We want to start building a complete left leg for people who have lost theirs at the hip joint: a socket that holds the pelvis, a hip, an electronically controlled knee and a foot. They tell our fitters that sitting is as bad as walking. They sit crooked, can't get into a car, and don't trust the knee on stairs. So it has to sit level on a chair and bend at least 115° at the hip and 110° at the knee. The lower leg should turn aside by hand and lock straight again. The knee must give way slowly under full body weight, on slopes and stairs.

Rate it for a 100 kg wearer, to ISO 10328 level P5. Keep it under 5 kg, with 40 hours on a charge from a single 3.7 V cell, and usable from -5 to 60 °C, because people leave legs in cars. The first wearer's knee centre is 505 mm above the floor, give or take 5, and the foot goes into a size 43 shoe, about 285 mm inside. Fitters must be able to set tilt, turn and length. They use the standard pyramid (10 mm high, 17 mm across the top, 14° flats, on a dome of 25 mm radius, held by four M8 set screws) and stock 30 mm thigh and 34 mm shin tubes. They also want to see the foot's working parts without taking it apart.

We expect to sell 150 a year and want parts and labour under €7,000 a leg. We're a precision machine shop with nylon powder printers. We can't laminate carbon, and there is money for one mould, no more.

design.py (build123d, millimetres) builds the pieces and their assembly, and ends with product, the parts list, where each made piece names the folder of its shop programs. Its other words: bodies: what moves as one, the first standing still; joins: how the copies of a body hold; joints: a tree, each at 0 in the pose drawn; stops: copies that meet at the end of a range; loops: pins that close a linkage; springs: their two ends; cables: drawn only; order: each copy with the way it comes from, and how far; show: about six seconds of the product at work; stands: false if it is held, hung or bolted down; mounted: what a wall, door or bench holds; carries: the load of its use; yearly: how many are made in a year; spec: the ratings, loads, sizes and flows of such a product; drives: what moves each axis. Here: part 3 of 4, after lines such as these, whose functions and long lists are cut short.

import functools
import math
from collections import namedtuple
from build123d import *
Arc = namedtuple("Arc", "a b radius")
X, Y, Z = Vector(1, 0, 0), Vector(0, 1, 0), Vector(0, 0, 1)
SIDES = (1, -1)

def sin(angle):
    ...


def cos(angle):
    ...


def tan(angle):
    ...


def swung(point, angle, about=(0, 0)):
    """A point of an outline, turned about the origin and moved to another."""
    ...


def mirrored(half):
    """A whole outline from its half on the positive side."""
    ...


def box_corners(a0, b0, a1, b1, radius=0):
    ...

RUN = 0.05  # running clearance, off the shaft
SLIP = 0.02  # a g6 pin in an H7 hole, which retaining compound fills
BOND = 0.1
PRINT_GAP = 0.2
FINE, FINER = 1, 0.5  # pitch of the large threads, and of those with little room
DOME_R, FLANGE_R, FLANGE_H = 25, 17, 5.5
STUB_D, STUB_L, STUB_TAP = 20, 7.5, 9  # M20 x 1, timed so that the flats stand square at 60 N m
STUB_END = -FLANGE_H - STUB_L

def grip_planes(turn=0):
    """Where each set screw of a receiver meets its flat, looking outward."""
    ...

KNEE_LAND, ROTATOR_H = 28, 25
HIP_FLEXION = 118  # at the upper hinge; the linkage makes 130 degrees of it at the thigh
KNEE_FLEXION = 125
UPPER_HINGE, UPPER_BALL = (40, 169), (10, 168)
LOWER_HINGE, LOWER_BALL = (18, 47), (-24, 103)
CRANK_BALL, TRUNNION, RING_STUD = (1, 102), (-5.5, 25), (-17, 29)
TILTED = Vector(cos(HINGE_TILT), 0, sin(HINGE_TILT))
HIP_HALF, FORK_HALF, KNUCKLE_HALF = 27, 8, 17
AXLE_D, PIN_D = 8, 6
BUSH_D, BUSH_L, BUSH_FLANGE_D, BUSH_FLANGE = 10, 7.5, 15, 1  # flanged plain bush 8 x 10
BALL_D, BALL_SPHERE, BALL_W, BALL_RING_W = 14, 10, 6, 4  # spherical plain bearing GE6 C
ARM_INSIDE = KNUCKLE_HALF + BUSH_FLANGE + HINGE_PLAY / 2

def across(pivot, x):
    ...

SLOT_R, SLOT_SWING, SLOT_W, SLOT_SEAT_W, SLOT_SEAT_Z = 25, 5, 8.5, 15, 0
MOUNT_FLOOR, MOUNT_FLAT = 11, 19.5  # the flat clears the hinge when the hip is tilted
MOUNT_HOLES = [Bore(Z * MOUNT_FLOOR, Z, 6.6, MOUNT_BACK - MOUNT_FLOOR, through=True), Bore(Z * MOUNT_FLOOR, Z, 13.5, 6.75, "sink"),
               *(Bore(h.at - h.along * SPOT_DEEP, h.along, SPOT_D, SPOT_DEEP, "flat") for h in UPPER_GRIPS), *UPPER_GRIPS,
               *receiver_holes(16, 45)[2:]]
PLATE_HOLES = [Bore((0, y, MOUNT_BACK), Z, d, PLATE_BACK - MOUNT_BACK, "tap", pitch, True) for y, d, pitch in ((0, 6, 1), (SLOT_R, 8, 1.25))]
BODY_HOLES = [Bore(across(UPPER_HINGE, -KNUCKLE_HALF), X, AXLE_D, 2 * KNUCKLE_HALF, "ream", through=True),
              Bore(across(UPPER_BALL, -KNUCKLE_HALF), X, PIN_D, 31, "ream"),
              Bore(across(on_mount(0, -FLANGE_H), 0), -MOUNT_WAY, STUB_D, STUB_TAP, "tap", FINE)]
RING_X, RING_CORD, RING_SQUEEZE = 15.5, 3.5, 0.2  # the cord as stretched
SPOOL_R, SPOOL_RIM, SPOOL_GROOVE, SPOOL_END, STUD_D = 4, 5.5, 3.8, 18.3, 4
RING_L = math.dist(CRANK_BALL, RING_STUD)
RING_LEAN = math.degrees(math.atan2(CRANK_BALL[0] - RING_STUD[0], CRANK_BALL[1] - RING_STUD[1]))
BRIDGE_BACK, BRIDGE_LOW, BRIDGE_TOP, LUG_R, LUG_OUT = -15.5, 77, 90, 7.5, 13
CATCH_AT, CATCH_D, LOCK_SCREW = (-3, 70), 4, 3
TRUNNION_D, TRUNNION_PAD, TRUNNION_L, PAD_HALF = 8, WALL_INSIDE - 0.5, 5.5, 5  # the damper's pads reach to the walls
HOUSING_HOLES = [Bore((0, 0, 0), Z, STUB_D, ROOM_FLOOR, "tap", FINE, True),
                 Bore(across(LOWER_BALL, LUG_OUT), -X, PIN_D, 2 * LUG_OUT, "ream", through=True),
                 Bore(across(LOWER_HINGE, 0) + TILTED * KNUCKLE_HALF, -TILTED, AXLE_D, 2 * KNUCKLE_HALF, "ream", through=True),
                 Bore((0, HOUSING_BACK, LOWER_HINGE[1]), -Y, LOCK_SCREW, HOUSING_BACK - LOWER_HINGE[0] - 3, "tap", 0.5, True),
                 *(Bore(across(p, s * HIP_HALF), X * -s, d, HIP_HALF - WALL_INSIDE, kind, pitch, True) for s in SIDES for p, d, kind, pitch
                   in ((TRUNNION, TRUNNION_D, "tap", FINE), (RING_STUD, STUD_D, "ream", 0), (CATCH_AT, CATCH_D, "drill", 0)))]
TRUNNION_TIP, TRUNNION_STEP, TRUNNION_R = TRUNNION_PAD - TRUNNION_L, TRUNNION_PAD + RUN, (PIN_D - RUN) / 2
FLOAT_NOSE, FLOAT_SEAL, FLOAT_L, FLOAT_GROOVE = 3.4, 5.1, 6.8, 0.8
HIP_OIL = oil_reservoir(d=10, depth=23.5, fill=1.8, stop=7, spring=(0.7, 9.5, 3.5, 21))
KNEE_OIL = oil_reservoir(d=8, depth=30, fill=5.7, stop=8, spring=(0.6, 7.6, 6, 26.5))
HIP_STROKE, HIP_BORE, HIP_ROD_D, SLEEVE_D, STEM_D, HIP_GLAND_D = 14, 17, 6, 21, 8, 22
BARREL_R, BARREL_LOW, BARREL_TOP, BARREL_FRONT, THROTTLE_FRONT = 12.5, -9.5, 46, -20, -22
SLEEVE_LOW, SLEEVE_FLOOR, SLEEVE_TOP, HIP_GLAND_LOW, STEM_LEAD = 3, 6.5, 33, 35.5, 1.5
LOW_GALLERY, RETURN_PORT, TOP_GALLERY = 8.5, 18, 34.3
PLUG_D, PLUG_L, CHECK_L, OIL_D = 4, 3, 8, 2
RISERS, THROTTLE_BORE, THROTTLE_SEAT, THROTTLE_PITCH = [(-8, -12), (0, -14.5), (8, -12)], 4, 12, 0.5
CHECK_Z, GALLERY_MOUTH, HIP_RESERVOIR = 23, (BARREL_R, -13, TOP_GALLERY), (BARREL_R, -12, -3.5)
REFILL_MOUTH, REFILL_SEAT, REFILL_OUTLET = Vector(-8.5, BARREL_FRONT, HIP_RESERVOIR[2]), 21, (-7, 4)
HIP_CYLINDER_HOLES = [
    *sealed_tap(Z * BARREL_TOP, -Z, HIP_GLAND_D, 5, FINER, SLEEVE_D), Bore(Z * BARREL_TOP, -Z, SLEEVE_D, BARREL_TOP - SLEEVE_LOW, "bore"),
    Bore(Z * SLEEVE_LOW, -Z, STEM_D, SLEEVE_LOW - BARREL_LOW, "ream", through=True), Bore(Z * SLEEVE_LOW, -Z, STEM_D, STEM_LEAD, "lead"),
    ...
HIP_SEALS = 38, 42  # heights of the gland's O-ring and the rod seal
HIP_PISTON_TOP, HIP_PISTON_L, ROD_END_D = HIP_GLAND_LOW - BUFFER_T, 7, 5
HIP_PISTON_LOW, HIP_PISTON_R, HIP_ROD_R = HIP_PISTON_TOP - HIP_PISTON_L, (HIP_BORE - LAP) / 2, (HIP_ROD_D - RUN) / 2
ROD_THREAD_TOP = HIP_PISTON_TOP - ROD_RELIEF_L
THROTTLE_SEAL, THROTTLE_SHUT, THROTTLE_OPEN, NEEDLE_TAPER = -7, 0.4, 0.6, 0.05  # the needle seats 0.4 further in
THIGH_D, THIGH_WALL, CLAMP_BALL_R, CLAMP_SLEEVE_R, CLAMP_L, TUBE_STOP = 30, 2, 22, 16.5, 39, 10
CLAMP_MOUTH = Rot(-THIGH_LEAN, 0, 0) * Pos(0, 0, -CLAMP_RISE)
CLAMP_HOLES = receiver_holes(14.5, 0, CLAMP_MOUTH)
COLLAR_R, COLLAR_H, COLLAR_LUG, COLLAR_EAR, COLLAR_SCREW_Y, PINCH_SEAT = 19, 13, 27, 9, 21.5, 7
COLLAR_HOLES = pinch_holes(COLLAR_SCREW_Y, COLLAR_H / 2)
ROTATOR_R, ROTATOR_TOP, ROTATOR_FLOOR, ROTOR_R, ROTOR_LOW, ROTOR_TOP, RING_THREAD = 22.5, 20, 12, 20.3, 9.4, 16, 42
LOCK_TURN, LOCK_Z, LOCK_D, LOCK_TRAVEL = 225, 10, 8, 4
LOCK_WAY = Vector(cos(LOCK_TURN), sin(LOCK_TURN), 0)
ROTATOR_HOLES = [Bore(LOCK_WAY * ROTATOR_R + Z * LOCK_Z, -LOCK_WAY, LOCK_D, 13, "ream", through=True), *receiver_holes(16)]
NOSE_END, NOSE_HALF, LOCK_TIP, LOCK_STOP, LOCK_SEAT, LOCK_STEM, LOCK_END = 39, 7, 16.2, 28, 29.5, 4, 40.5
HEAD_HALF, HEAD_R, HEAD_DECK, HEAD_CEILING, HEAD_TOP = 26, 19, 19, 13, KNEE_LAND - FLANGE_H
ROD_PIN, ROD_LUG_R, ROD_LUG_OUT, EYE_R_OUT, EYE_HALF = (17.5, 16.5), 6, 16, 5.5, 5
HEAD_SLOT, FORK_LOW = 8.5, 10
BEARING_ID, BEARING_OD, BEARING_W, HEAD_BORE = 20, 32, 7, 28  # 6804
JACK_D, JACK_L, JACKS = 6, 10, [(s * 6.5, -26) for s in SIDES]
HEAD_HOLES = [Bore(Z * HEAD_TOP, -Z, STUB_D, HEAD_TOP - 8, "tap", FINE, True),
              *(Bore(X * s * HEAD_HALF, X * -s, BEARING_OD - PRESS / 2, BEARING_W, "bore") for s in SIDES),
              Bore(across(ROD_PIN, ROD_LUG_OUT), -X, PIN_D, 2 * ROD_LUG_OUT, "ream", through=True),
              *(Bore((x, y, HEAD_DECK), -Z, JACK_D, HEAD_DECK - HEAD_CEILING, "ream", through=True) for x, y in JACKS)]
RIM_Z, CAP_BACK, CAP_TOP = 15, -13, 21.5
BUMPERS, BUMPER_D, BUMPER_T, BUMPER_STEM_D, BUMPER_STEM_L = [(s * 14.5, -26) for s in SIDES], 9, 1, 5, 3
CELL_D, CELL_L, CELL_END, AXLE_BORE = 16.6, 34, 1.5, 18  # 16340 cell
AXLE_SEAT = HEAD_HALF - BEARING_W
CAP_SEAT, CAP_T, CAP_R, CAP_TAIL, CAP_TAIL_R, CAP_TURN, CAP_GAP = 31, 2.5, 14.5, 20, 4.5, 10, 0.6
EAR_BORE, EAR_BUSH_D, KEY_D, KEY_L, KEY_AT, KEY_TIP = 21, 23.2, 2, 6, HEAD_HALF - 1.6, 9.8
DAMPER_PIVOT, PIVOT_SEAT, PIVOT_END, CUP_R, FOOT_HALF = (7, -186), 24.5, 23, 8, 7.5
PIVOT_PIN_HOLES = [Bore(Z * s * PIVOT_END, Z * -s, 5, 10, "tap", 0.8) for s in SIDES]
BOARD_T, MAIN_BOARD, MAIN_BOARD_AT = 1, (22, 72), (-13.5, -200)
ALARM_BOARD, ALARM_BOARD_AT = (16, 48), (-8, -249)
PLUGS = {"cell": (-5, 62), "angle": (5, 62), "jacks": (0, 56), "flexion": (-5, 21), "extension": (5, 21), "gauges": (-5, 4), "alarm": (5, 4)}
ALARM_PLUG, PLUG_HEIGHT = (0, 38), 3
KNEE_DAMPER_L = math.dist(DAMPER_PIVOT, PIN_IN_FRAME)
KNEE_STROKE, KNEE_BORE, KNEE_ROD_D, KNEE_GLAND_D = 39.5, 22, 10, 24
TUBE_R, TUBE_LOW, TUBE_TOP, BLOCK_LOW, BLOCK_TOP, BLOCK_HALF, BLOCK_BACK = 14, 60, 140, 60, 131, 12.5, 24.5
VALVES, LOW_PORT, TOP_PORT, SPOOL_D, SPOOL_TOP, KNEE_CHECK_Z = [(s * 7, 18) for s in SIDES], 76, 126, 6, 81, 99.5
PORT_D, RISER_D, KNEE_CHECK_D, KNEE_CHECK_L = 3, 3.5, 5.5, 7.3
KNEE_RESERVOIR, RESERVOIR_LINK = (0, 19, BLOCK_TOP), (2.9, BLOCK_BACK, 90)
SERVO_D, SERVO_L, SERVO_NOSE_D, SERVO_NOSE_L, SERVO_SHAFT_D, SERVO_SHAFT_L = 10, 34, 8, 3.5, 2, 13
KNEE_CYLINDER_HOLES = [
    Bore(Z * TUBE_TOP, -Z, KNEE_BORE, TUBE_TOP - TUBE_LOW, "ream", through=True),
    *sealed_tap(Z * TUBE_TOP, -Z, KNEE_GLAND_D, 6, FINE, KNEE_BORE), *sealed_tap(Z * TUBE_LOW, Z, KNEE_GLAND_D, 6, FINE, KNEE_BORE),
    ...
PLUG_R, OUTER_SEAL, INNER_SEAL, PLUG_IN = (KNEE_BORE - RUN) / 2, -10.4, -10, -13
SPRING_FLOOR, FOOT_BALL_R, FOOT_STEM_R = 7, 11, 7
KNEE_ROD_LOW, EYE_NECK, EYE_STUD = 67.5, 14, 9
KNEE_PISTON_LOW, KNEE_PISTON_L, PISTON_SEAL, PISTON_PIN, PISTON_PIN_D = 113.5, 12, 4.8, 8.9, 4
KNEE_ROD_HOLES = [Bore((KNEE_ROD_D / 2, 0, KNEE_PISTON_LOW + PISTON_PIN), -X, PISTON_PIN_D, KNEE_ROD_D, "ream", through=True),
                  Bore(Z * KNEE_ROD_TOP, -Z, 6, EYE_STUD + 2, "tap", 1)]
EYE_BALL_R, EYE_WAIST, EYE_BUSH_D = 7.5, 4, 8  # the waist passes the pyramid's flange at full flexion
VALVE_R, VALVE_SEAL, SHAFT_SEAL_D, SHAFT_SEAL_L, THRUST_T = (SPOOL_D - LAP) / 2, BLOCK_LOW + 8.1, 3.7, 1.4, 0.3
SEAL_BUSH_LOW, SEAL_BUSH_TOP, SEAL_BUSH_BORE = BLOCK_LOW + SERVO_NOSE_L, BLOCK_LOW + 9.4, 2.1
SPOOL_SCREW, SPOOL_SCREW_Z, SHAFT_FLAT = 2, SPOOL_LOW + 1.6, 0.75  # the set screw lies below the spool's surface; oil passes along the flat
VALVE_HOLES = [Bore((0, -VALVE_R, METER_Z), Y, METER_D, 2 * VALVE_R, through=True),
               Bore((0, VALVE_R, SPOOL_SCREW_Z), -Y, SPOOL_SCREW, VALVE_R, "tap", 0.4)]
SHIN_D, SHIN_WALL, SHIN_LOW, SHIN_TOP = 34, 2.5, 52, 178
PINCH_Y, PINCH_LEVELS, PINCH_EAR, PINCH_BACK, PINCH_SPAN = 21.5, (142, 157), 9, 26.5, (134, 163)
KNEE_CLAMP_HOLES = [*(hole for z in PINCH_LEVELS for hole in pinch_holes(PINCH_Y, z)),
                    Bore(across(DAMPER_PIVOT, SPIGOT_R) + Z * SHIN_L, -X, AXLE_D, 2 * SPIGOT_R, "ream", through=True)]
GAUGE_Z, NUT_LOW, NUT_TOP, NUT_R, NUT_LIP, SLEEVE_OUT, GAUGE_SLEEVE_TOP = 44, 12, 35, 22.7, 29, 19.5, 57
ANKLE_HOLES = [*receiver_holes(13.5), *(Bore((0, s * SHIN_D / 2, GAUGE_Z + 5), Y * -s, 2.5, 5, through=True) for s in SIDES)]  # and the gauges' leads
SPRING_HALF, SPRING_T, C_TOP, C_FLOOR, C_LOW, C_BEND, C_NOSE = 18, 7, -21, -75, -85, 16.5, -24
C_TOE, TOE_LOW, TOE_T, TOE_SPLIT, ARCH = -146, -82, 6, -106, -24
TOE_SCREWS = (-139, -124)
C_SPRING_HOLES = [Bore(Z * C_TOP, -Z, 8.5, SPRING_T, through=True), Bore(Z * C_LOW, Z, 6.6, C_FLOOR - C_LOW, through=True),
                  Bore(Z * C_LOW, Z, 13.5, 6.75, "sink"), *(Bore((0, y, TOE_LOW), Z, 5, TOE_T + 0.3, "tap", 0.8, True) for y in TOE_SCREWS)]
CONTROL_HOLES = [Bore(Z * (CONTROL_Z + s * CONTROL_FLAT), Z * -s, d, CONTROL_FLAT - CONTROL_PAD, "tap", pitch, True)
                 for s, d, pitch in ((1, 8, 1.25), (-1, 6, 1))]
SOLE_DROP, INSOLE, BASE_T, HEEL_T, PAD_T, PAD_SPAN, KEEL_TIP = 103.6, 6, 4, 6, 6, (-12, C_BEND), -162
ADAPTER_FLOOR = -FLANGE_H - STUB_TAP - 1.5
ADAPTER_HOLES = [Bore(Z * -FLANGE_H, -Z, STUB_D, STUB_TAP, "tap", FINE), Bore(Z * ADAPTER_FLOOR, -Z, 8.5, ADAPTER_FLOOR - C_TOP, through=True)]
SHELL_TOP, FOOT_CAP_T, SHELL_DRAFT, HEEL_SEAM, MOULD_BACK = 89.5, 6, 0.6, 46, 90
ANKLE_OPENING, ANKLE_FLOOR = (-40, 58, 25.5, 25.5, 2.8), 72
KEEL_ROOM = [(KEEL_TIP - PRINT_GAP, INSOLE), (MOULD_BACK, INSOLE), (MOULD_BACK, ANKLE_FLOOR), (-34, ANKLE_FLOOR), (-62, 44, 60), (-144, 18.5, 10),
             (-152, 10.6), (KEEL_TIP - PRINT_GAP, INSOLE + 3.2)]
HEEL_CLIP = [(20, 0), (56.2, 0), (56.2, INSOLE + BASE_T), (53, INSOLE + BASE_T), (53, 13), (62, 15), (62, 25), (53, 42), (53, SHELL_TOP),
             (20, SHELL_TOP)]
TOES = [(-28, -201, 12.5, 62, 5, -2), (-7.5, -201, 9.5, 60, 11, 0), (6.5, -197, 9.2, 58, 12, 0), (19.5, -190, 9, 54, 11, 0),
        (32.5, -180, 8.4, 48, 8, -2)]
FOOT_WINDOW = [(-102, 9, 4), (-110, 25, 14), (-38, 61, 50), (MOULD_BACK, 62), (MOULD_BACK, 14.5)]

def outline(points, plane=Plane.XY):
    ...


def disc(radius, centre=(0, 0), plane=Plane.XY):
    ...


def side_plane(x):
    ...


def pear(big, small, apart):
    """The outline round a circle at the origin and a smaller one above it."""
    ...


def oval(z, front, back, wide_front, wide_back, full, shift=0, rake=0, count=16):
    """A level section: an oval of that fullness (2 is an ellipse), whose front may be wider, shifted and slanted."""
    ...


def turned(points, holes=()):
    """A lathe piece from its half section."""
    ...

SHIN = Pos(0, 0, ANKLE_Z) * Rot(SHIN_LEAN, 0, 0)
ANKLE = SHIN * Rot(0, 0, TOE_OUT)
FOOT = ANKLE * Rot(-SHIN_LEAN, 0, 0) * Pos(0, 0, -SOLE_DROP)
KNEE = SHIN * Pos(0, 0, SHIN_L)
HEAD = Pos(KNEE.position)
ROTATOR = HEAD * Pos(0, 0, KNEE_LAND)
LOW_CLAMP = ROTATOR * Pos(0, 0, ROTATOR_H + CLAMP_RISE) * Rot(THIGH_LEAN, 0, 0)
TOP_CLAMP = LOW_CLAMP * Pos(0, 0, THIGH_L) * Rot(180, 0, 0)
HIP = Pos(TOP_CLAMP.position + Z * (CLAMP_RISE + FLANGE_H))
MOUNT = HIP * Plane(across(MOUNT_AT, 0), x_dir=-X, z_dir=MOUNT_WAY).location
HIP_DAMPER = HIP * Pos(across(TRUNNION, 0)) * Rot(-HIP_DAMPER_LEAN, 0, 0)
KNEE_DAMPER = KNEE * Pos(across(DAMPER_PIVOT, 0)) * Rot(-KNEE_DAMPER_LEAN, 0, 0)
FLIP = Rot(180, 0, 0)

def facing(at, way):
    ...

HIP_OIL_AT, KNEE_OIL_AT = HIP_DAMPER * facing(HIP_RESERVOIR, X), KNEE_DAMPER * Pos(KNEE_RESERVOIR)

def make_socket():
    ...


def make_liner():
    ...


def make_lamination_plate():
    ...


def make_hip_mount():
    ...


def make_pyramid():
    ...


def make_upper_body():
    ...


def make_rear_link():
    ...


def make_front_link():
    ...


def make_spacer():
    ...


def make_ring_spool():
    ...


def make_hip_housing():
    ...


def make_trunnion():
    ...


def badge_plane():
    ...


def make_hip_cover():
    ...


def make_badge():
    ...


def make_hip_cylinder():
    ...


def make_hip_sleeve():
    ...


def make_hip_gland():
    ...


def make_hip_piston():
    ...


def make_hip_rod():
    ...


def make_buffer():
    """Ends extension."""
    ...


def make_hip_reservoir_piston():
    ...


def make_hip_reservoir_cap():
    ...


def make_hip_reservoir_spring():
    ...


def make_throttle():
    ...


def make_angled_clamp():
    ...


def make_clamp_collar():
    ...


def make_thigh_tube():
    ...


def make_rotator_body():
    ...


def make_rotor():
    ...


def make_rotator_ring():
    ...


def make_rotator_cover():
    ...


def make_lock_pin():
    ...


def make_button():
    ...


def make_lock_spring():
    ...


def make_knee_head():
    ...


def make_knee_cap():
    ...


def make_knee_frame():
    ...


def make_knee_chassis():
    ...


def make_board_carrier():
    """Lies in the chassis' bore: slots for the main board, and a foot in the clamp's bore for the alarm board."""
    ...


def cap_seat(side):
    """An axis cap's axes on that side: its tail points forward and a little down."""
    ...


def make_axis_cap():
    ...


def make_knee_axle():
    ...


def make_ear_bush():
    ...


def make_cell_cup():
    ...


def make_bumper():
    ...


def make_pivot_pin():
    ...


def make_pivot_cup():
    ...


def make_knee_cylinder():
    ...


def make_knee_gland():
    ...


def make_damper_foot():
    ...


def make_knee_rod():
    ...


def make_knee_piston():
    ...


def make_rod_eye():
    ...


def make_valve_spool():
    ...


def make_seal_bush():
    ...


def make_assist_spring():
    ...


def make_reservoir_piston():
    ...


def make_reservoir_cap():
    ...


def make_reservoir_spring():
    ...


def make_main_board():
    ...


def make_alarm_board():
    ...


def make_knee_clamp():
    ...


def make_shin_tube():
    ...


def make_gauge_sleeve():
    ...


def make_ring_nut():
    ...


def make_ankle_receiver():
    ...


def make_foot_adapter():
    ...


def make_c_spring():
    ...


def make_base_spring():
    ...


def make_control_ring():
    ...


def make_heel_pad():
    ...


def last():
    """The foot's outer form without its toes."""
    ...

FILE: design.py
def foot_form():
    with BuildPart() as form:
        add(last())
        for x, y, r, length, rise, turn in TOES:
            toe = Plane((x, y, r + 0.3), x_dir=-Z.rotate(Axis.X, rise).rotate(Axis.Z, turn), z_dir=Y.rotate(Axis.X, rise).rotate(Axis.Z, turn))
            revolve(toe.location * outline([(0, 0), (r, 0, r * 0.9), (r, length * 0.55, 40), (r * 0.4, length), (0, length)], Plane.XZ),
                    Axis(toe.origin, toe.z_dir))
        split(bisect_by=Plane.XY.offset(SHELL_TOP), keep=Keep.BOTTOM)
    return form.part


def keel_plan():
    """The room for the springs, seen from above; it widens toward the heel, where the cap takes over."""
    sides = [(SPRING_HALF + PRINT_GAP + (y - KEEL_TIP) * tan(SHELL_DRAFT), y) for y in (KEEL_TIP - 5, HEEL_SEAM)]
    return mirrored([*sides, (45, HEEL_SEAM), (46, MOULD_BACK + 5)])


def keel_room():
    with BuildPart() as room:
        extrude(outline(KEEL_ROOM, Plane.YZ), 50, both=True)
        extrude(outline(keel_plan()), SHELL_TOP, dir=Z, mode=Mode.INTERSECT)
    return room.part


def ankle_room():
    front, back, wide, _, full = ANKLE_OPENING
    with BuildPart() as room:
        loft([oval(z, front + inset, back - inset, wide - inset, wide - inset, full) for z, inset in ((ANKLE_FLOOR, 1), (SHELL_TOP + 10, -0.5))])
    return room.part


def heel_room():
    with BuildPart() as room:
        extrude(outline(keel_plan(), Plane.XY.offset(ANKLE_FLOOR)), SHELL_TOP + 10 - ANKLE_FLOOR, dir=Z)
        extrude(outline(box_corners(-50, -22, 50, MOULD_BACK)), 120, dir=Z, mode=Mode.INTERSECT)
    return room.part


def window_room():
    with BuildPart() as room:
        extrude(outline(FOOT_WINDOW, side_plane(15)), 55, dir=X)
    return room.part


def make_foot_shell():
    with BuildPart() as shell:
        add(foot_form())
        add([keel_room(), ankle_room(), heel_room(), window_room()], mode=Mode.SUBTRACT)
    return shell.part


def make_foot_cap():
    top = SHELL_TOP + FOOT_CAP_T
    with BuildPart() as reach:
        extrude(outline(box_corners(-45, HEEL_SEAM, 45, 80), Plane.XY.offset(SHELL_TOP)), SHELL_TOP - INSOLE, dir=-Z)
        extrude(outline(HEEL_CLIP, Plane.YZ), SPRING_HALF + 0.5, both=True, mode=Mode.SUBTRACT)
        extrude(outline(FOOT_WINDOW, side_plane(SPRING_HALF - 1)), 30, dir=X, mode=Mode.SUBTRACT)
        extrude(outline(box_corners(-45, -70, 45, 80), Plane.XY.offset(SHELL_TOP)), 20, dir=Z)
    with BuildPart() as cap:
        add(last())
        split(bisect_by=Plane.XY.offset(top), keep=Keep.BOTTOM)
        fillet(cap.edges().group_by(Axis.Z)[-1], 2.5)
        add(reach.part, mode=Mode.INTERSECT)
        add(ankle_room(), mode=Mode.SUBTRACT)
    return cap.part


# ---------------------------------------------------------------- bought parts

HARD_PINS = {"Hip axle": (AXLE_D, 50, 20), "Ball pin": (PIN_D, 2 * LUG_OUT, 6), "Crank pin": (PIN_D, 36, 8),
             "Rod pin": (PIN_D, 2 * ROD_LUG_OUT, 7), "Piston pin": (PISTON_PIN_D, 20, 2)}  # diameter, length, grams


def tube(bore, outside, low, high):
    return turned(box_corners(bore / 2, low, outside / 2, high))


def shank(d, length):
    return [(0, -length), (d / 2 - 0.6, -length), (d / 2, 0.6 - length)]


def set_screw(d, length):
    return turned([*shank(d, length), (d / 2, 0), (0, 0)])


def cap_screw(d, length, head):
    return turned([*shank(d, length), (d / 2, 0), (head / 2, 0), (head / 2, d), (0, d)])


def button_screw(d, length, head):
    return turned([*shank(d, length), (d / 2, 0), (head / 2, 0), (head / 2, 0.08 * d), Arc(0.35 * d, 0.55 * d, d), (0, 0.55 * d)])


def sunk_screw(d, length):
    return turned([*shank(d, length), (d / 2, -0.62 * d), (1.12 * d, 0), (0, 0)])


def dowel(d, length):
    return tube(0, d, 0, length)


def hard_pin(name):
    d, length, _ = HARD_PINS[name]
    return tube(0, d - SLIP, -length / 2, length / 2)


def o_ring(bore, cord):
    with BuildPart() as ring:
        Torus((bore + cord) / 2, cord / 2)
    return ring.part


def make_spring_ring():
    """As stretched from its stud, at the origin, to its spool."""
    low, top = (r + RING_CORD / 2 - RING_SQUEEZE for r in (STUD_D / 2, SPOOL_R))
    with BuildPart() as ring:
        for stretch in outline(pear(low, top, RING_L)).edges():
            sweep(disc(RING_CORD / 2, plane=Plane(stretch @ 0, x_dir=Z, z_dir=stretch % 0)), stretch)
    return ring.part


def make_bush():
    """z = 0 is the flange's inner face."""
    r = (AXLE_D + RUN) / 2
    return turned([(r, BUSH_FLANGE - BUSH_L), (BUSH_D / 2, BUSH_FLANGE - BUSH_L), (BUSH_D / 2, 0), (BUSH_FLANGE_D / 2, 0),
                   (BUSH_FLANGE_D / 2, BUSH_FLANGE), (r, BUSH_FLANGE)])


def make_ball():
    r, half = BALL_SPHERE / 2, BALL_W / 2
    edge = math.sqrt(r**2 - half**2)
    return turned([(PIN_D / 2, -half), (edge, -half), Arc(edge, half, r), (PIN_D / 2, half)])


def make_ball_race():
    r, half = BALL_SPHERE / 2 + RUN / 2, BALL_RING_W / 2
    edge = math.sqrt(r**2 - half**2)
    return turned([(BALL_D / 2, -half), (BALL_D / 2, half), (edge, half), Arc(edge, -half, -r)])


def make_servo_case():
    return turned([(0, -SERVO_L), (SERVO_D / 2, -SERVO_L), (SERVO_D / 2, 0), (SERVO_NOSE_D / 2, 0), (SERVO_NOSE_D / 2, SERVO_NOSE_L),
                   (SERVO_SHAFT_D / 2 + RUN, SERVO_NOSE_L),
                   (SERVO_SHAFT_D / 2 + RUN, -4), (0, -4)])


def make_servo_shaft():
    with BuildPart() as shaft:
        add(tube(0, SERVO_SHAFT_D - 0.01, -4, SERVO_SHAFT_L))
        extrude(outline(box_corners(-2, SHAFT_FLAT, 2, 2), Plane.XY.offset(SERVO_SHAFT_L)), 4, dir=-Z, mode=Mode.SUBTRACT)
    return shaft.part


def make_socket_cap():
    with BuildPart() as cap:
        with BuildSketch():
            SlotOverall(12, 7.5)
        extrude(amount=1.8)
        fillet(cap.edges().group_by(Axis.Z)[-1], 1)
        extrude(disc(JACK_D / 2), HEAD_DECK - CAP_TOP)
    return cap.part


def patch(radius, thick, wide, long):
    """A small part that is bonded on a round face about z, on its -y side."""
    with BuildPart() as part:
        revolve(outline(box_corners(radius, -long / 2, radius + thick, long / 2), Plane.XZ), Axis.Z)
        extrude(outline(box_corners(-wide / 2, -40, wide / 2, 0)), long, both=True, mode=Mode.INTERSECT)
    return part.part


# ---------------------------------------------------------------- assembly


def spot(place, x=0, y=0, z=0):
    return [round(v, 3) for v in (place * Pos(x, y, z)).position]


def way(place, direction):
    return [round(v, 5) for v in (place * Pos(direction)).position - place.position]


def seated(place, length, turn=0):
    """The four set screws of a receiver."""
    return [place * p.offset(length).location for p in grip_planes(turn)]


def sideways(pivot, x, side=1):
    return facing(across(pivot, x * side), X * side)


if __name__ == "__main__":
    pyramid, bush, ball, race, spacer = make_pyramid(), make_bush(), make_ball(), make_ball_race(), make_spacer()
    clamp, collar, grub, long_grub = make_angled_clamp(), make_clamp_collar(), set_screw(8, 12), set_screw(8, 14)
    plug, check = tube(0, PLUG_D, -PLUG_L, 0), tube(1.5, PLUG_D, 0, CHECK_L)
    inner_ring, outer_ring = tube(BEARING_ID, 23.8, 0, BEARING_W), tube(24.2, BEARING_OD, 0, BEARING_W)
    ball_places = [HIP * sideways(p, 0) for p in (UPPER_BALL, LOWER_BALL, CRANK_BALL)]
    throttle_places = [HIP_DAMPER * facing((x, THROTTLE_FRONT, LOW_GALLERY), -Y) for x, _ in RISERS[::2]]

    plug_places = [*(HIP_DAMPER * Pos(x, y, BARREL_TOP) for x, y in RISERS),
                   *(HIP_DAMPER * facing((0, BARREL_FRONT, z), -Y) for z in (RETURN_PORT, TOP_GALLERY)),
                   HIP_DAMPER * facing(GALLERY_MOUTH, X), *(KNEE_DAMPER * Pos(x, y, BLOCK_TOP) for x, y in VALVES),
                   *(KNEE_DAMPER * facing((x, BLOCK_BACK, z), Y) for x, _ in VALVES for z in (LOW_PORT, TOP_PORT)),
                   KNEE_DAMPER * facing(RESERVOIR_LINK, Y), HIP_DAMPER * facing(REFILL_MOUTH, -Y)]
    valve_places = [KNEE_DAMPER * Pos(x, y, 0) for x, y in VALVES]
    gland_place, foot_place = KNEE_DAMPER * Pos(0, 0, TUBE_TOP), KNEE_DAMPER * Pos(0, 0, TUBE_LOW) * FLIP
    eye_place = KNEE_DAMPER * Pos(0, 0, KNEE_DAMPER_L)
    lock_place = ROTATOR * Plane(Z * LOCK_Z, x_dir=Z.cross(LOCK_WAY), z_dir=LOCK_WAY).location
    main_place = KNEE * Plane((0, *MAIN_BOARD_AT), x_dir=-X, z_dir=Y).location
    alarm_place = KNEE * Plane((0, *ALARM_BOARD_AT), x_dir=-X, z_dir=Y).location
    collar_places = [c * Pos(0, 0, CLAMP_L - COLLAR_H) for c in (LOW_CLAMP, TOP_CLAMP)]
    assembly = Compound(children=[
        Location() * make_socket(),  # Socket-1
        Location() * make_liner(),  # Liner-1
        MOUNT * make_lamination_plate(),  # Lamination plate-1
        MOUNT * make_hip_mount(),  # Hip mount-1
        MOUNT * Pos(0, SLOT_R, SLOT_SEAT_Z) * FLIP * button_screw(8, 25, 14),  # Abduction screw-1
        MOUNT * Pos(0, 0, MOUNT_FLOOR) * FLIP * sunk_screw(6, 14),  # Mount screw-1
        *[p * long_grub for p in (*seated(MOUNT, 14, 45), *seated(TOP_CLAMP * CLAMP_MOUTH, 14), *seated(LOW_CLAMP * CLAMP_MOUTH, 14), *seated(ROTATOR, 14))],  # Set screw
        *[p * grub for p in seated(ANKLE, 12)],  # Short set screw
        *[p * pyramid for p in (MOUNT * Rot(0, 0, 45), HIP * Pos(0, 0, -FLANGE_H) * FLIP, ROTATOR, ANKLE)],  # Pyramid
        HIP * make_upper_body(),  # Upper body-1
        HIP * make_rear_link(),  # Rear link-1
        HIP * make_front_link(),  # Front link-1
        HIP * make_hip_housing(),  # Hip housing-1
        HIP * make_hip_cover(),  # Hip cover-1
        HIP * badge_plane().location * make_badge(),  # Badge-1
        *[HIP * p * hard_pin("Hip axle") for p in (sideways(UPPER_HINGE, 0), facing(across(LOWER_HINGE, 0), TILTED))],  # Hip axle
        HIP * facing((0, LOWER_HINGE[0] + (AXLE_D - SLIP) / 2 + 3, LOWER_HINGE[1]), Y) * set_screw(LOCK_SCREW, 3),  # Axle lock screw-1
        *[HIP * facing(across(p, 0) + axis * s * ARM_INSIDE, axis * -s) * bush for p, axis in ((UPPER_HINGE, X), (LOWER_HINGE, TILTED)) for s in SIDES],  # Bush
        *[KNEE_DAMPER * facing(X * s * FOOT_HALF, X * s) * bush for s in SIDES],  # Bush
        eye_place * sideways((0, 0), 0) * tube(PIN_D + RUN, EYE_BUSH_D, -EYE_HALF, EYE_HALF),  # Eye bush-1
        *[p * race for p in ball_places],  # Ball race
        *[p * ball for p in ball_places],  # Ball
        *[HIP * sideways(p, BALL_W / 2, s) * spacer for p in (UPPER_BALL, LOWER_BALL) for s in SIDES],  # Spacer
        *[HIP * sideways(p, 0) * hard_pin("Ball pin") for p in (UPPER_BALL, LOWER_BALL)],  # Ball pin
        HIP * sideways(CRANK_BALL, 0) * hard_pin("Crank pin"),  # Crank pin-1
        *[HIP * sideways(CRANK_BALL, 0, s) * make_ring_spool() for s in SIDES],  # Ring spool
        *[HIP * Pos(across(RING_STUD, x)) * Rot(-RING_LEAN, 0, 0) * Plane.YZ.location * make_spring_ring() for x in (RING_X, -RING_X)],  # Spring ring
        *[HIP * sideways(RING_STUD, HIP_HALF - 14, s) * dowel(STUD_D, 14) for s in SIDES],  # Ring stud
        *[HIP * sideways(TRUNNION, 0, s) * make_trunnion() for s in SIDES],  # Trunnion
        HIP_DAMPER * make_hip_cylinder(),  # Hip cylinder-1
        HIP_DAMPER * make_hip_sleeve(),  # Hip sleeve-1
        HIP_DAMPER * make_hip_gland(),  # Hip gland-1
        HIP_DAMPER * make_hip_piston(),  # Hip piston-1
        HIP_DAMPER * make_hip_rod(),  # Hip rod-1
        HIP_DAMPER * Pos(0, 0, HIP_PISTON_TOP) * make_buffer(),  # Buffer-1
        HIP_DAMPER * o_ring(5.5, 1.5),  # Stem seal-1
        HIP_DAMPER * Pos(0, 0, HIP_SEALS[0]) * o_ring(18, 1.5),  # Hip gland seal-1
        HIP_DAMPER * Pos(0, 0, HIP_SEALS[1]) * o_ring(6, 1.5),  # Hip rod seal-1
        *[p * make_throttle() for p in throttle_places],  # Throttle
        *[p * Pos(0, 0, THROTTLE_SEAL) * o_ring(2.2, 1) for p in throttle_places],  # Throttle seal
        *[HIP_DAMPER * Pos(x, y, CHECK_Z) * check for x, y in RISERS],  # Check valve
        HIP_DAMPER * facing(REFILL_MOUTH + Y * REFILL_SEAT, -Y) * check,  # Check valve-4
        *[p * Pos(0, 0, KNEE_CHECK_Z) * tube(PORT_D, KNEE_CHECK_D, -KNEE_CHECK_L, 0) for p in valve_places],  # Knee check valve
        HIP_OIL_AT * Pos(0, 0, HIP_OIL.low) * make_hip_reservoir_piston(),  # Hip reservoir piston-1
        HIP_OIL_AT * Pos(0, 0, HIP_OIL.low + FLOAT_SEAL) * o_ring(8.2, 1),  # Hip reservoir seal-1
        HIP_OIL_AT * Pos(0, 0, HIP_OIL.low + FLOAT_L) * make_hip_reservoir_spring(),  # Hip reservoir spring-1
        HIP_OIL_AT * make_hip_reservoir_cap(),  # Hip reservoir cap-1
        KNEE_OIL_AT * Pos(0, 0, KNEE_OIL.low) * make_reservoir_piston(),  # Reservoir piston-1
        KNEE_OIL_AT * Pos(0, 0, KNEE_OIL.low + FLOAT_SEAL) * o_ring(6.2, 1),  # Reservoir seal-1
        KNEE_OIL_AT * Pos(0, 0, KNEE_OIL.low + FLOAT_L) * make_reservoir_spring(),  # Reservoir spring-1
        KNEE_OIL_AT * make_reservoir_cap(),  # Reservoir cap-1
        *[p * plug for p in plug_places],  # Oil plug
        *[p * clamp for p in (LOW_CLAMP, TOP_CLAMP)],  # Angled clamp
        *[p * collar for p in collar_places],  # Clamp collar
        *[p * facing((PINCH_SEAT, COLLAR_SCREW_Y, COLLAR_H / 2), X) * cap_screw(5, 16, 8.5) for p in collar_places],  # Pinch screw
        *[SHIN * facing((PINCH_SEAT, PINCH_Y, z), X) * cap_screw(5, 16, 8.5) for z in PINCH_LEVELS],  # Pinch screw
        LOW_CLAMP * make_thigh_tube(),  # Thigh tube-1
        ROTATOR * make_rotator_body(),  # Rotator body-1
        ROTATOR * Pos(0, 0, ROTATOR_H) * make_rotor(),  # Rotor-1
        ROTATOR * make_rotator_ring(),  # Rotator ring-1
        ROTATOR * make_rotator_cover(),  # Rotator cover-1
        lock_place * make_lock_pin(),  # Lock pin-1
        lock_place * make_button(),  # Button-1
        lock_place * Pos(0, 0, LOCK_SEAT) * make_lock_spring(),  # Lock spring-1
        HEAD * make_knee_head(),  # Knee head-1
        HEAD * make_knee_cap(),  # Knee cap-1
        *[HEAD * Pos(x, y, HEAD_DECK) * tube(0, JACK_D - BOND, -JACK_L, 0) for x, y in JACKS],  # Jack
        *[HEAD * Pos(x, y, CAP_TOP) * make_socket_cap() for x, y in JACKS],  # Jack cap
        HEAD * sideways((0, 0), HEAD_SLOT) * tube(24, HEAD_BORE, 0, 3),  # Ring magnet-1
        HEAD * sideways(ROD_PIN, 0) * hard_pin("Rod pin"),  # Rod pin-1
        *[KNEE * sideways((0, 0), AXLE_SEAT, s) * outer_ring for s in SIDES],  # Bearing outer ring
        *[KNEE * sideways((0, 0), AXLE_SEAT, s) * inner_ring for s in SIDES],  # Bearing inner ring
        KNEE * Rot(CAP_TURN, 0, 0) * Rot(0, 90, 0) * make_knee_axle(),  # Knee axle-1
        KNEE * Rot(0, 90, 0) * tube(0, CELL_D, -CELL_L / 2, CELL_L / 2),  # Cell-1
        *[KNEE * sideways((0, 0), 0, s) * make_cell_cup() for s in SIDES],  # Cell cup
        KNEE * Rot(30, 0, 0) * Pos(5.5, 0, 0) * Rot(0, 90, 0) * patch(11, 2.5, 6, 4),  # Angle sensor-1
        KNEE * make_knee_frame(),  # Knee frame-1
        KNEE * make_knee_chassis(),  # Knee chassis-1
        *[KNEE * cap_seat(s) * make_ear_bush() for s in SIDES],  # Ear bush
        *[KNEE * cap_seat(s) * facing((KEY_TIP, 0, KEY_AT), -X) * dowel(KEY_D, KEY_L) for s in SIDES],  # Key pin
        *[KNEE * cap_seat(s) * make_axis_cap() for s in SIDES],  # Axis cap
        *[KNEE * cap_seat(s) * Pos(CAP_TAIL, 0, CAP_SEAT) * tube(3, 4, -4, 0) for s in SIDES],  # Cap insert
        *[KNEE * cap_seat(s) * Pos(CAP_TAIL, 0, CAP_SEAT + CAP_T) * sunk_screw(3, 6) for s in SIDES],  # Cap screw
        *[HEAD * Pos(x, y, HEAD_CEILING - BUMPER_T) * make_bumper() for x, y in BUMPERS],  # Bumper
        KNEE * sideways(DAMPER_PIVOT, 0) * make_pivot_pin(),  # Pivot pin-1
        *[KNEE * sideways(DAMPER_PIVOT, 0, s) * make_pivot_cup() for s in SIDES],  # Pivot cup
        *[KNEE * sideways(DAMPER_PIVOT, 26.9, s) * sunk_screw(5, 12) for s in SIDES],  # Sunk screw
        KNEE_DAMPER * make_knee_cylinder(),  # Knee cylinder-1
        gland_place * make_knee_gland(),  # Knee gland-1
        foot_place * make_damper_foot(),  # Damper foot-1
        KNEE_DAMPER * make_knee_rod(),  # Knee rod-1
        KNEE_DAMPER * Pos(0, 0, KNEE_PISTON_LOW) * make_knee_piston(),  # Knee piston-1
        KNEE_DAMPER * facing(Z * (KNEE_PISTON_LOW + PISTON_PIN), X) * hard_pin("Piston pin"),  # Piston pin-1
        eye_place * make_rod_eye(),  # Rod eye-1
        KNEE_DAMPER * Pos(0, 0, SPRING_FLOOR) * make_assist_spring(),  # Assist spring-1
        *[p * o_ring(18, 2) for p in (gland_place * Pos(0, 0, OUTER_SEAL), foot_place * Pos(0, 0, OUTER_SEAL), KNEE_DAMPER * Pos(0, 0, KNEE_PISTON_LOW + PISTON_SEAL))],  # Bore seal
        *[p * Pos(0, 0, INNER_SEAL) * o_ring(10, 2) for p in (gland_place, foot_place)],  # Knee rod seal
        *[p * make_valve_spool() for p in valve_places],  # Valve spool
        *[p * make_seal_bush() for p in valve_places],  # Seal bush
        *[p * Pos(0, 0, VALVE_SEAL) * o_ring(4.2, 1) for p in valve_places],  # Valve seal
        *[p * Pos(0, 0, SEAL_BUSH_LOW + SHAFT_SEAL_L / 2) * o_ring(SERVO_SHAFT_D, 1) for p in valve_places],  # Shaft seal
        *[p * Pos(0, 0, SEAL_BUSH_TOP) * tube(2.2, 4, 0, THRUST_T) for p in valve_places],  # Thrust washer
        *[p * Pos(0, 0, BLOCK_LOW) * make_servo_case() for p in valve_places],  # Servo
        *[p * Pos(0, 0, BLOCK_LOW) * make_servo_shaft() for p in valve_places],  # Servo shaft
        *[p * facing((0, SHAFT_FLAT + SPOOL_SCREW, SPOOL_SCREW_Z), Y) * set_screw(SPOOL_SCREW, 2) for p in valve_places],  # Spool screw
        KNEE * make_board_carrier(),  # Board carrier-1
        main_place * make_main_board(),  # Main board-1
        alarm_place * make_alarm_board(),  # Alarm board-1
        alarm_place * Pos(0, 10, 0) * tube(0, 10, -3, 0),  # Vibrator-1
        SHIN * make_knee_clamp(),  # Knee clamp-1
        SHIN * make_shin_tube(),  # Shin tube-1
        *[SHIN * Rot(0, 0, turn) * Pos(0, 0, GAUGE_Z - 2) * patch(SHIN_D / 2, 0.5, 6, 9) for turn in (0, 180)],  # Strain gauge
        SHIN * make_gauge_sleeve(),  # Gauge sleeve-1
        SHIN * make_ring_nut(),  # Ring nut-1
        ANKLE * make_ankle_receiver(),  # Ankle receiver-1
        ANKLE * make_foot_adapter(),  # Foot adapter-1
        ANKLE * Pos(0, 0, ADAPTER_FLOOR) * button_screw(8, 20, 14),  # Foot screw-1
        ANKLE * make_c_spring(),  # C spring-1
        ANKLE * make_control_ring(),  # Control ring-1
        ANKLE * Pos(0, 0, C_LOW) * FLIP * sunk_screw(6, 16),  # Ring screw-1
        ANKLE * make_base_spring(),  # Base spring-1
        *[ANKLE * Pos(0, y, TOE_LOW - BASE_T) * FLIP * sunk_screw(5, 10) for y in TOE_SCREWS],  # Toe screw
        ANKLE * Pos(0, 0, C_LOW - PAD_T) * make_heel_pad(),  # Heel pad-1
        FOOT * make_foot_shell(),  # Foot shell-1
        FOOT * make_foot_cap(),  # Foot cap-1
    ])


# ---------------------------------------------------------------- product

ALLOY, SOFT_ALLOY, STAINLESS, STEEL = "aluminium 7075-T6", "aluminium 6061-T6", "stainless steel 303", "alloy steel 42CrMo4"  # STEEL: bought tempered to 30 HRC
TITANIUM = "titanium grade 2"
URETHANE = "TPU"  # polyurethane rod, 95 Shore A


def tapped(holes):
    return [thread(False, h.d, h.pitch, h.at, Vector(h.at) + h.along * h.depth) for h in holes if h.kind == "tap"]


def thread(male, d, pitch, start, end):
    ends = [list(Z * p if isinstance(p, (int, float)) else Vector(p)) for p in (start, end)]
    return {"male": male, "d": d, "pitch": pitch, "from": ends[0], "to": ends[1]}


MADE = {  # material, finish, threads
    "Socket": ("PA12", "#34332f paint", []),
    "Liner": ("PA12", "white plastic", []),
    "Lamination plate": (STAINLESS, "stainless steel", tapped(PLATE_HOLES)),
    "Hip mount": (ALLOY, "polished aluminium", tapped(MOUNT_HOLES)),
    "Pyramid": ("titanium Ti-6Al-4V", "stainless steel", [thread(True, STUB_D, FINE, STUB_END, -FLANGE_H - 1.5)]),
    "Upper body": (ALLOY, "#747066 paint", tapped(BODY_HOLES)),
    "Rear link": (ALLOY, "aluminium", []),
    "Front link": (ALLOY, "polished aluminium", []),
    "Hip housing": (ALLOY, "aluminium", tapped(HOUSING_HOLES)),
    "Hip cover": ("PA12", "#58554a plastic", []),
    "Badge": (SOFT_ALLOY, "aluminium", []),
    "Spacer": (STAINLESS, "stainless steel", []),
    "Ring spool": (STAINLESS, "stainless steel", []),
    "Trunnion": (STEEL, "nickel", [thread(True, TRUNNION_D, FINE, TRUNNION_STEP, HIP_HALF)]),
    "Hip cylinder": (ALLOY, "aluminium", tapped(HIP_CYLINDER_HOLES)),
    "Hip sleeve": (STEEL, "steel", []),
    "Hip gland": ("phosphor bronze", "bronze", [thread(True, HIP_GLAND_D, FINER, 41.5, BARREL_TOP)]),
    "Hip piston": ("phosphor bronze", "bronze", [thread(False, ROD_END_D, FINER, HIP_PISTON_LOW, HIP_PISTON_TOP)]),
    "Hip rod": (STEEL, "chrome", [thread(True, ROD_END_D, FINER, HIP_PISTON_LOW, ROD_THREAD_TOP)]),
    "Buffer": (URETHANE, "black rubber", []),
    "Throttle": (STAINLESS, "stainless steel", [thread(True, 5, THROTTLE_PITCH, -3.6, 0)]),
    "Angled clamp": (TITANIUM, "stainless steel", tapped(CLAMP_HOLES)),
    "Clamp collar": (ALLOY, "black paint", tapped(COLLAR_HOLES)),
    "Thigh tube": (SOFT_ALLOY, "aluminium", []),
    "Rotator body": (STEEL, "nickel", [*tapped(ROTATOR_HOLES), thread(False, RING_THREAD, FINE, 14, ROTATOR_TOP)]),
    "Rotor": (TITANIUM, "stainless steel", []),
    "Rotator ring": (STEEL, "blackened steel", [thread(True, RING_THREAD, FINE, ROTOR_TOP + RUN, ROTATOR_TOP)]),
    "Rotator cover": ("PA12", "#cbc7b0 plastic", []),
    "Lock pin": (STAINLESS, "stainless steel", []),
    "Button": ("acetal (POM)", "black plastic", []),
    "Lock spring": ("stainless steel 304", "stainless steel", []),
    "Knee head": (ALLOY, "aluminium", tapped(HEAD_HOLES)),
    "Knee cap": ("PA12", "#e2e8e2 plastic", []),
    "Knee axle": (STAINLESS, "stainless steel", []),
    "Cell cup": ("acetal (POM)", "white plastic", []),
    "Knee frame": ("PA12", "#45433f paint", []),
    "Axis cap": (ALLOY, "aluminium", []),
    "Bumper": (URETHANE, "black rubber", []),
    "Pivot pin": (STEEL, "nickel", tapped(PIVOT_PIN_HOLES)),
    "Pivot cup": (STAINLESS, "stainless steel", []),
    "Knee cylinder": (ALLOY, "aluminium", tapped(KNEE_CYLINDER_HOLES)),
    "Knee gland": ("phosphor bronze", "bronze", [thread(True, KNEE_GLAND_D, FINE, -6, -1.5)]),
    "Damper foot": (ALLOY, "aluminium", [thread(True, KNEE_GLAND_D, FINE, -6, -1.5)]),
    "Knee rod": ("hardened shaft steel", "chrome", tapped(KNEE_ROD_HOLES)),
    "Knee piston": ("phosphor bronze", "bronze", []),
    "Rod eye": (STAINLESS, "stainless steel", [thread(True, 6, 1, -EYE_NECK - EYE_STUD, -EYE_NECK - 1.5)]),
    "Assist spring": ("spring steel", "steel", []),
    "Valve spool": (STAINLESS, "stainless steel", tapped(VALVE_HOLES)),
    "Main board": ("FR4", "green", []),
    "Alarm board": ("FR4", "green", []),
    "Knee clamp": (ALLOY, "aluminium", tapped(KNEE_CLAMP_HOLES)),
    "Shin tube": (ALLOY, "aluminium", []),
    "Gauge sleeve": (SOFT_ALLOY, "aluminium", []),
    "Ring nut": (SOFT_ALLOY, "#b8c4ce paint", [thread(False, RING_THREAD, FINE, NUT_LOW, 24)]),
    "Ankle receiver": (ALLOY, "aluminium", [*tapped(ANKLE_HOLES), thread(True, RING_THREAD, FINE, 13, 22.3)]),
    "Foot adapter": (ALLOY, "polished aluminium", tapped(ADAPTER_HOLES)),
    "C spring": (ALLOY, "black paint", tapped(C_SPRING_HOLES)),
    "Control ring": (ALLOY, "#2a2a2a paint", tapped(CONTROL_HOLES)),
    "Base spring": (ALLOY, "black paint", []),
    "Heel pad": ("foam", "black foam", []),  # dense cellular polyurethane
    "Foot shell": ("foam", "#dea67e plastic", []),
    "Foot cap": ("PA12", "#e0ac88 plastic", []),
    "Ear bush": (STEEL, "nickel", []),
    "Reservoir piston": ("phosphor bronze", "bronze", []),
    "Reservoir cap": (SOFT_ALLOY, "aluminium", []),
    "Reservoir spring": ("spring steel", "steel", []),
    "Hip reservoir piston": ("phosphor bronze", "bronze", []),
    "Hip reservoir cap": (SOFT_ALLOY, "aluminium", []),
    "Hip reservoir spring": ("spring steel", "steel", []),
    "Seal bush": ("phosphor bronze", "bronze", []),
    "Board carrier": ("PA12", "white plastic", []),
    "Knee chassis": (ALLOY, "#45433f paint", []),
}
STANDARD = {
    "Abduction screw": "ISO7380 M8x25", "Mount screw": "ISO10642 M6x14", "Set screw": "ISO4026 M8x14", "Short set screw": "ISO4026 M8x12",
    "Axle lock screw": "ISO4026 M3x3", "Spool screw": "ISO4026 M2x2",
    "Pinch screw": "ISO4762 M5x16", "Cap screw": "ISO10642 M3x6", "Cap insert": "INSERT M3x4", "Sunk screw": "ISO10642 M5x12",
    "Toe screw": "ISO10642 M5x10", "Ring screw": "ISO10642 M6x16", "Foot screw": "ISO7380 M8x20",
    "Ring stud": "ISO2338 4x14", "Key pin": "ISO2338 2x6",
    "Bearing outer ring": "BEARING 6804", "Bearing inner ring": "BEARING 6804",
    "Stem seal": "ORING 5.5x1.5", "Hip gland seal": "ORING 18x1.5", "Hip rod seal": "ORING 6x1.5", "Throttle seal": "ORING 2.2x1",
    "Bore seal": "ORING 18x2", "Knee rod seal": "ORING 10x2", "Valve seal": "ORING 4.2x1", "Reservoir seal": "ORING 6.2x1",
    "Hip reservoir seal": "ORING 8.2x1", "Shaft seal": "ORING 2x1",
}
BALL_JOINT, SERVO = "spherical plain bearing GE6 C, PTFE lined", "servo gear motor 10 mm, 3 V 0.4 W, 64:1, with absolute output encoder"

UNITS = {  # name, material, finish, grams
    **{name: (f"hardened dowel pin {d} g6 x {length}, 60 HRC", "bearing steel 100Cr6", "steel", grams)
       for name, (d, length, grams) in HARD_PINS.items()},
    "Spring ring": ("polyurethane O-ring 40 x 4, 70 Shore A", "TPU", "#c06a1c rubber", 2),
    "Bush": ("flanged plain bush 8 x 10 x 7.5, PTFE-lined bronze", "phosphor bronze", "bronze", 2.5),
    "Eye bush": ("plain bush 6 x 8 x 10, PTFE-lined bronze", "phosphor bronze", "bronze", 1.8),
    "Thrust washer": ("thrust washer 2.2 x 4 x 0.3, PTFE-faced steel", "steel", "steel", 0.02),
    "Ball race": (BALL_JOINT, "steel", "steel", 2.5),
    "Ball": (BALL_JOINT, "steel", "chrome", 1.5),
    "Check valve": ("cartridge check valve 4 x 8, 280 bar", "stainless steel 303", "stainless steel", 0.6),
    "Knee check valve": ("cartridge check valve 5.5 x 7.3, 280 bar", "stainless steel 303", "stainless steel", 1),
    "Oil plug": ("expansion sealing plug 4 x 3, 350 bar", "stainless steel 303", "stainless steel", 0.3),
    "Jack": ("sealed miniature panel socket 6 x 10, 4 poles, 1 A", "brass", "nickel", 1.5),
    "Jack cap": ("dust cap for a 6 mm socket", "silicone", "#d8282a rubber", 0.3),
    "Ring magnet": ("ring magnet 28 x 24 x 3, diametric", "neodymium", "nickel", 3.5),
    "Cell": ("lithium-ion cell 16340, 3.7 V 800 mAh, with protection circuit, thermistor and lead", "steel", "blue plastic", 19),
    "Angle sensor": ("Hall angle sensor 3 V 2 mA, potted, with lead", "epoxy", "black plastic", 0.3),
    "Servo": (SERVO, "steel", "nickel", 14),
    "Servo shaft": (SERVO, "steel", "steel", 0.3),
    "Vibrator": ("coin vibration motor 10 x 3, 3 V 60 mA", "steel", "nickel", 1),
    "Strain gauge": ("foil strain gauge half bridge 1000 ohm, sealed, with lead", "polyimide", "#b8742a plastic", 0.1),
}
pieces = {name: {"folder": name.lower().replace(" ", "_"), "material": material, "finish": finish, "threads": threads}
          for name, (material, finish, threads) in MADE.items()}
pieces |= {name: {"bought": size} for name, size in STANDARD.items()}
pieces |= {name: dict(zip(("bought", "material", "finish", "grams"), unit)) for name, unit in UNITS.items()}
for name in ("Abduction screw", "Set screw", "Pinch screw", "Cap screw"):
    pieces[name]["finish"] = "stainless steel"
pieces["Servo"]["threads"] = [thread(True, SERVO_NOSE_D, FINER, 0, SERVO_NOSE_L)]


def copies(name, *numbers):
    return [f"{name}-{k}" for k in numbers]


def each(*names):
    """First copies, or the copies as named."""
    return [n if n[-1].isdigit() else f"{n}-1" for n in names]


def pairs(*names):
    return [copy for name in names for copy in copies(name, 1, 2)]


def joined(kind, to, *names):
    return [[name, *each(to), kind] for name in each(*names)]


def put(names, place=Location(), direction=Z, travel=60):
    return {"put": each(*names) if isinstance(names, list) else [names] if names[0] == "@" else each(names), "from": way(place, direction),
            "travel": travel}


def group(name, first, *steps):
    return {"group": name, "steps": [{"put": [first] if first[0] == "@" else each(first)}, *steps]}


def sealed(name, piece, seal, place, direction=Z):
    """A piece with its O-ring rolled on."""
    return group(name, piece, put(seal, place, direction, 20))


def set_screws(name, first, place, turn=0):
    return [put(f"{name}-{first + k}", place, p.z_dir, 20) for k, p in enumerate(grip_planes(turn))]


def reservoir(damper):
    name, _, place = RESERVOIRS[damper]
    return [put(f"@{damper} reservoir", place, Z, 30), put(f"{name} spring", place, Z, 20), put(f"{name} cap", place, Z, 10)]


def both(name, first, place, direction=X, travel=30):
    """Two copies, from opposite sides."""
    return [put(f"{name}-{first + k}", place, direction * s, travel) for k, s in enumerate(SIDES)]


def joint(name, kind, on, moves, place, at, axis, **more):
    return {"name": name, "type": kind, "on": on, "moves": moves, "at": spot(place, *at), "axis": way(place, axis), **more}


def cable(d, *points):
    return {"d": d, "finish": "black rubber", "through": [[body, spot(place, *at), way(place, Vector(heading).normalized())]
        for body, place, at, heading in points]}


def in_frame(at, heading=(0, 0, -1)):
    return "shin", KNEE, at, heading


def in_head(at, heading=(0, 0, -1)):
    return "knee head", HEAD, at, heading


def on_axle(held, x, radius, angle, outward=0):
    """A point of a lead that runs round the knee axis, from the front over the top."""
    return held((x, *swung((radius, 0), angle)), (-outward, sin(angle), -cos(angle)))


def plugged(name, aside=0):
    x, y = PLUGS[name]
    return in_frame((aside - x, MAIN_BOARD_AT[0] + BOARD_T + PLUG_HEIGHT, MAIN_BOARD_AT[1] + y), (0, -1, 0))


COIL_R, COIL_X, COIL_START, COIL_TURNS, COIL_POINTS = 12, (-17.8, -7), 100, 4.5, 18
THROTTLES = "flexion throttle", "extension throttle"
RESERVOIRS = {"hip": ("Hip reservoir", HIP_OIL, HIP_OIL_AT), "knee": ("Reservoir", KNEE_OIL, KNEE_OIL_AT)}
BODIES = {
    "socket": each("Socket", "Liner", "Lamination plate", "Hip mount", "Upper body"),
    "rear link": [*each("Rear link"), *copies("Bush", 1, 2, 3, 4)],
    "front link": [*each("Front link", "Crank pin", "Ball-3"), *pairs("Ball race", "Ring spool")],
    "thigh": [*each("Hip housing", "Hip cover", "Badge", "Pyramid-2", "Hip axle-2", "Axle lock screw", "Ball-2", "Ball pin-2", "Thigh tube", "Rotor"),
              *copies("Spacer", 3, 4), *copies("Set screw", *range(5, 13)),
              *pairs("Ring stud", "Spring ring", "Trunnion", "Angled clamp", "Clamp collar", "Pinch screw")],
    "hip cylinder": [*each("Hip cylinder", "Hip gland", "Buffer", "Hip gland seal", "Hip rod seal", "Hip reservoir spring", "Hip reservoir cap"),
                     *copies("Check valve", 1, 2, 3, 4), *copies("Oil plug", *range(1, 7), 14)],
    "hip sleeve": each("Hip sleeve", "Stem seal"),
    **{name: [f"Throttle-{k}", f"Throttle seal-{k}"] for k, name in enumerate(THROTTLES, 1)},
    **{f"{damper} reservoir": each(f"{name} piston", f"{name} seal") for damper, (name, *_) in RESERVOIRS.items()},
    "hip rod": each("Hip rod", "Hip piston", "Ball race-3"),
    "knee head": [*each("Knee head", "Knee cap", "Pyramid-3", "Rotator body", "Rotator ring", "Rotator cover", "Lock spring", "Ring magnet", "Rod pin"),
                  *copies("Set screw", 13, 14, 15, 16), *pairs("Jack", "Jack cap", "Bearing outer ring")],
    "lock pin": each("Lock pin", "Button"),
    "shin": [*each("Knee frame", "Knee axle", "Cell", "Angle sensor", "Pivot pin", "Main board", "Alarm board", "Vibrator", "Knee clamp", "Shin tube"),
             *each("Gauge sleeve", "Ring nut", "Ankle receiver", "Pyramid-4", "Foot adapter", "Foot screw", "C spring", "Control ring", "Ring screw"),
             *each("Base spring", "Heel pad", "Foot shell", "Foot cap"), *copies("Pinch screw", 3, 4), *copies("Short set screw", 1, 2, 3, 4),
             *pairs("Bearing inner ring", "Cell cup", "Ear bush", "Axis cap", "Key pin", "Cap insert", "Cap screw", "Bumper", "Pivot cup"),
             *pairs("Sunk screw", "Strain gauge", "Toe screw"), *each("Knee chassis", "Board carrier")],
    "knee cylinder": [*each("Knee cylinder", "Knee gland", "Damper foot", "Assist spring", "Reservoir spring", "Reservoir cap", "Bush-5", "Bush-6"),
                      *copies("Oil plug", *range(7, 14)), *pairs("Knee check valve", "Bore seal", "Knee rod seal", "Servo", "Thrust washer"),
                      *pairs("Seal bush", "Valve seal", "Shaft seal")],
    "knee rod": each("Knee rod", "Knee piston", "Piston pin", "Rod eye", "Eye bush", "Bore seal-3"),
    "flexion valve": each("Valve spool", "Servo shaft", "Spool screw"),
    "extension valve": each("Valve spool-2", "Servo shaft-2", "Spool screw-2"),
}
# Every screw is set with medium thread lock; set screws take 15 N m, pinch screws 9 N m and the ring screw (10.9) 14 N m.
JOINS = [
    # The hardened pins slide in with retaining compound, and come out with heat; a set screw locks the lower hip axle
    *joined("glue", "Upper body", "Hip axle", "Ball pin"), *joined("glue", "Ball pin", "Ball"), *joined("glue", "Ball pin-2", "Hip housing", "Ball-2"),
    *joined("glue", "Crank pin", "Front link", "Ball-3", *pairs("Ring spool")), *joined("glue", "Knee head", "Rod pin"),
    *joined("glue", "Piston pin", "Knee piston", "Knee rod"),
    *joined("press", "Hip housing", *pairs("Ring stud")), *joined("press", "Axis cap", "Key pin"), *joined("press", "Axis cap-2", "Key pin-2"),
    # Bearings, bushes and the button on its knurled stem
    *joined("press", "Rear link", *copies("Bush", 1, 2, 3, 4)), *joined("press", "Front link", *pairs("Ball race")),
    *joined("press", "Hip rod", "Ball race-3"), *joined("press", "Knee head", *pairs("Bearing outer ring")),
    *joined("press", "Knee axle", *pairs("Bearing inner ring")), *joined("press", "Damper foot", "Bush-5", "Bush-6"),
    *joined("press", "Rod eye", "Eye bush"), *joined("press", "Lock pin", "Button"),
    # Covers and caps that come off by hand
    *joined("snap", "Hip housing", "Hip cover"), *joined("press", "Knee cap", *pairs("Jack cap")),
    *joined("crimp", "Hip cylinder", *copies("Check valve", 1, 2, 3, 4), *copies("Oil plug", *range(1, 7), 14)),
    *joined("crimp", "Knee cylinder", *pairs("Knee check valve"), *copies("Oil plug", *range(7, 14))),
    *(join for k, seat in enumerate(("Upper body", "Hip housing", "Knee head", "Foot adapter"), 1) for join in joined("glue", seat, f"Pyramid-{k}")),
    *joined("glue", "Hip cylinder", "Hip gland"), *joined("glue", "Hip rod", "Hip piston"), *joined("glue", "Hip housing", *pairs("Trunnion")),
    *joined("glue", "Rotator body", "Rotator ring"), *joined("glue", "Knee cylinder", "Knee gland", "Damper foot", *pairs("Servo")),
    *joined("glue", "Knee rod", "Rod eye"),
    # Bonded; the boards lie in their slots on a bead of silicone, which is cut to change them
    *joined("glue", "Socket", "Liner", "Lamination plate"), *joined("glue", "Hip cover", "Badge"), *joined("glue", "Hip gland", "Buffer"),
    *joined("glue", "Hip cylinder", "Hip reservoir cap"), *joined("glue", "Knee cylinder", "Reservoir cap"),
    *joined("glue", "Rotator body", "Rotator cover"), *joined("glue", "Knee head", "Knee cap", "Ring magnet", *pairs("Jack")),
    *joined("glue", "Knee axle", "Angle sensor"), *joined("glue", "Alarm board", "Vibrator"),
    *joined("glue", "Knee chassis", "Knee frame", "Knee clamp", "Board carrier", *pairs("Bumper", "Ear bush")),
    *joined("glue", "Board carrier", "Main board", "Alarm board"),
    *joined("glue", "Ankle receiver", "Shin tube", *pairs("Strain gauge")), *joined("glue", "Base spring", "Heel pad"),
    *joined("glue", "Foot shell", "Foot cap"),
    # Tubes, which are set for length and turn
    *joined("clamp", "Angled clamp", "Clamp collar", "Thigh tube"), *joined("clamp", "Angled clamp-2", "Clamp collar-2", "Thigh tube"),
    *joined("clamp", "Knee clamp", "Shin tube"),
]
JOINTS = [
    joint("hip", "hinge", "socket", "rear link", HIP, across(UPPER_HINGE, 0), -X, range=[0, HIP_FLEXION], holds_by="load", lifted=True),
    joint("hip lower hinge", "hinge", "rear link", "thigh", HIP, across(LOWER_HINGE, 0), TILTED),
    joint("hip upper ball", "ball", "socket", "front link", HIP, across(UPPER_BALL, 0), X),
    joint("hip damper swivel", "hinge", "thigh", "hip cylinder", HIP_DAMPER, (0, 0, 0), X),
    joint("hip damper stroke", "slide", "hip cylinder", "hip rod", HIP_DAMPER, (0, 0, HIP_SEALS[1]), -Z, range=[0, HIP_STROKE]),
    joint("free swing", "hinge", "hip cylinder", "hip sleeve", HIP_DAMPER, (0, 0, SLEEVE_LOW), Z, holds_by=["Stem seal-1", "Hip cylinder-1"]),
    # A throttle's range is its working one, two turns from shut; with the cover off it can be backed out further
    *(joint(name, "screw", "hip cylinder", name, HIP_DAMPER, (x, THROTTLE_FRONT, LOW_GALLERY), Y, pitch=THROTTLE_PITCH,
            range=[round(360 * travel / THROTTLE_PITCH) for travel in (-THROTTLE_OPEN, THROTTLE_SHUT)],
            holds_by=[f"Throttle seal-{k}", "Hip cylinder-1"]) for k, name, (x, _) in zip((1, 2), THROTTLES, RISERS[::2])),
    *(joint(f"{damper} reservoir", "slide", f"{damper} cylinder", f"{damper} reservoir", place, (0, 0, oil.low + FLOAT_SEAL), Z,
            range=[-oil.fill, oil.travel], holds_by="load") for damper, (_, oil, place) in RESERVOIRS.items()),
    joint("rotator lock", "slide", "knee head", "lock pin", ROTATOR, LOCK_WAY * ROTOR_R + Z * LOCK_Z, -LOCK_WAY, range=[0, LOCK_TRAVEL]),
    joint("rotator", "hinge", "thigh", "knee head", ROTATOR, (0, 0, ROTOR_TOP), Z, range=[-180, 180], after={"rotator lock": LOCK_TRAVEL},
          holds_by=["Lock pin-1", "Rotor-1"]),
    joint("knee", "hinge", "knee head", "shin", KNEE, (0, 0, 0), X, range=[0, KNEE_FLEXION], holds_by="load", lifted=True),
    joint("knee damper swivel", "hinge", "shin", "knee cylinder", KNEE_DAMPER, (0, 0, 0), X),
    joint("knee damper stroke", "slide", "knee cylinder", "knee rod", KNEE_DAMPER, (0, 0, TUBE_TOP), -Z, range=[0, KNEE_STROKE]),
    *(joint(name, "hinge", "knee cylinder", name, KNEE_DAMPER, (x, y, LOW_PORT), Z, range=[0, 90])
      for name, (x, y) in zip(("flexion valve", "extension valve"), VALVES)),
]
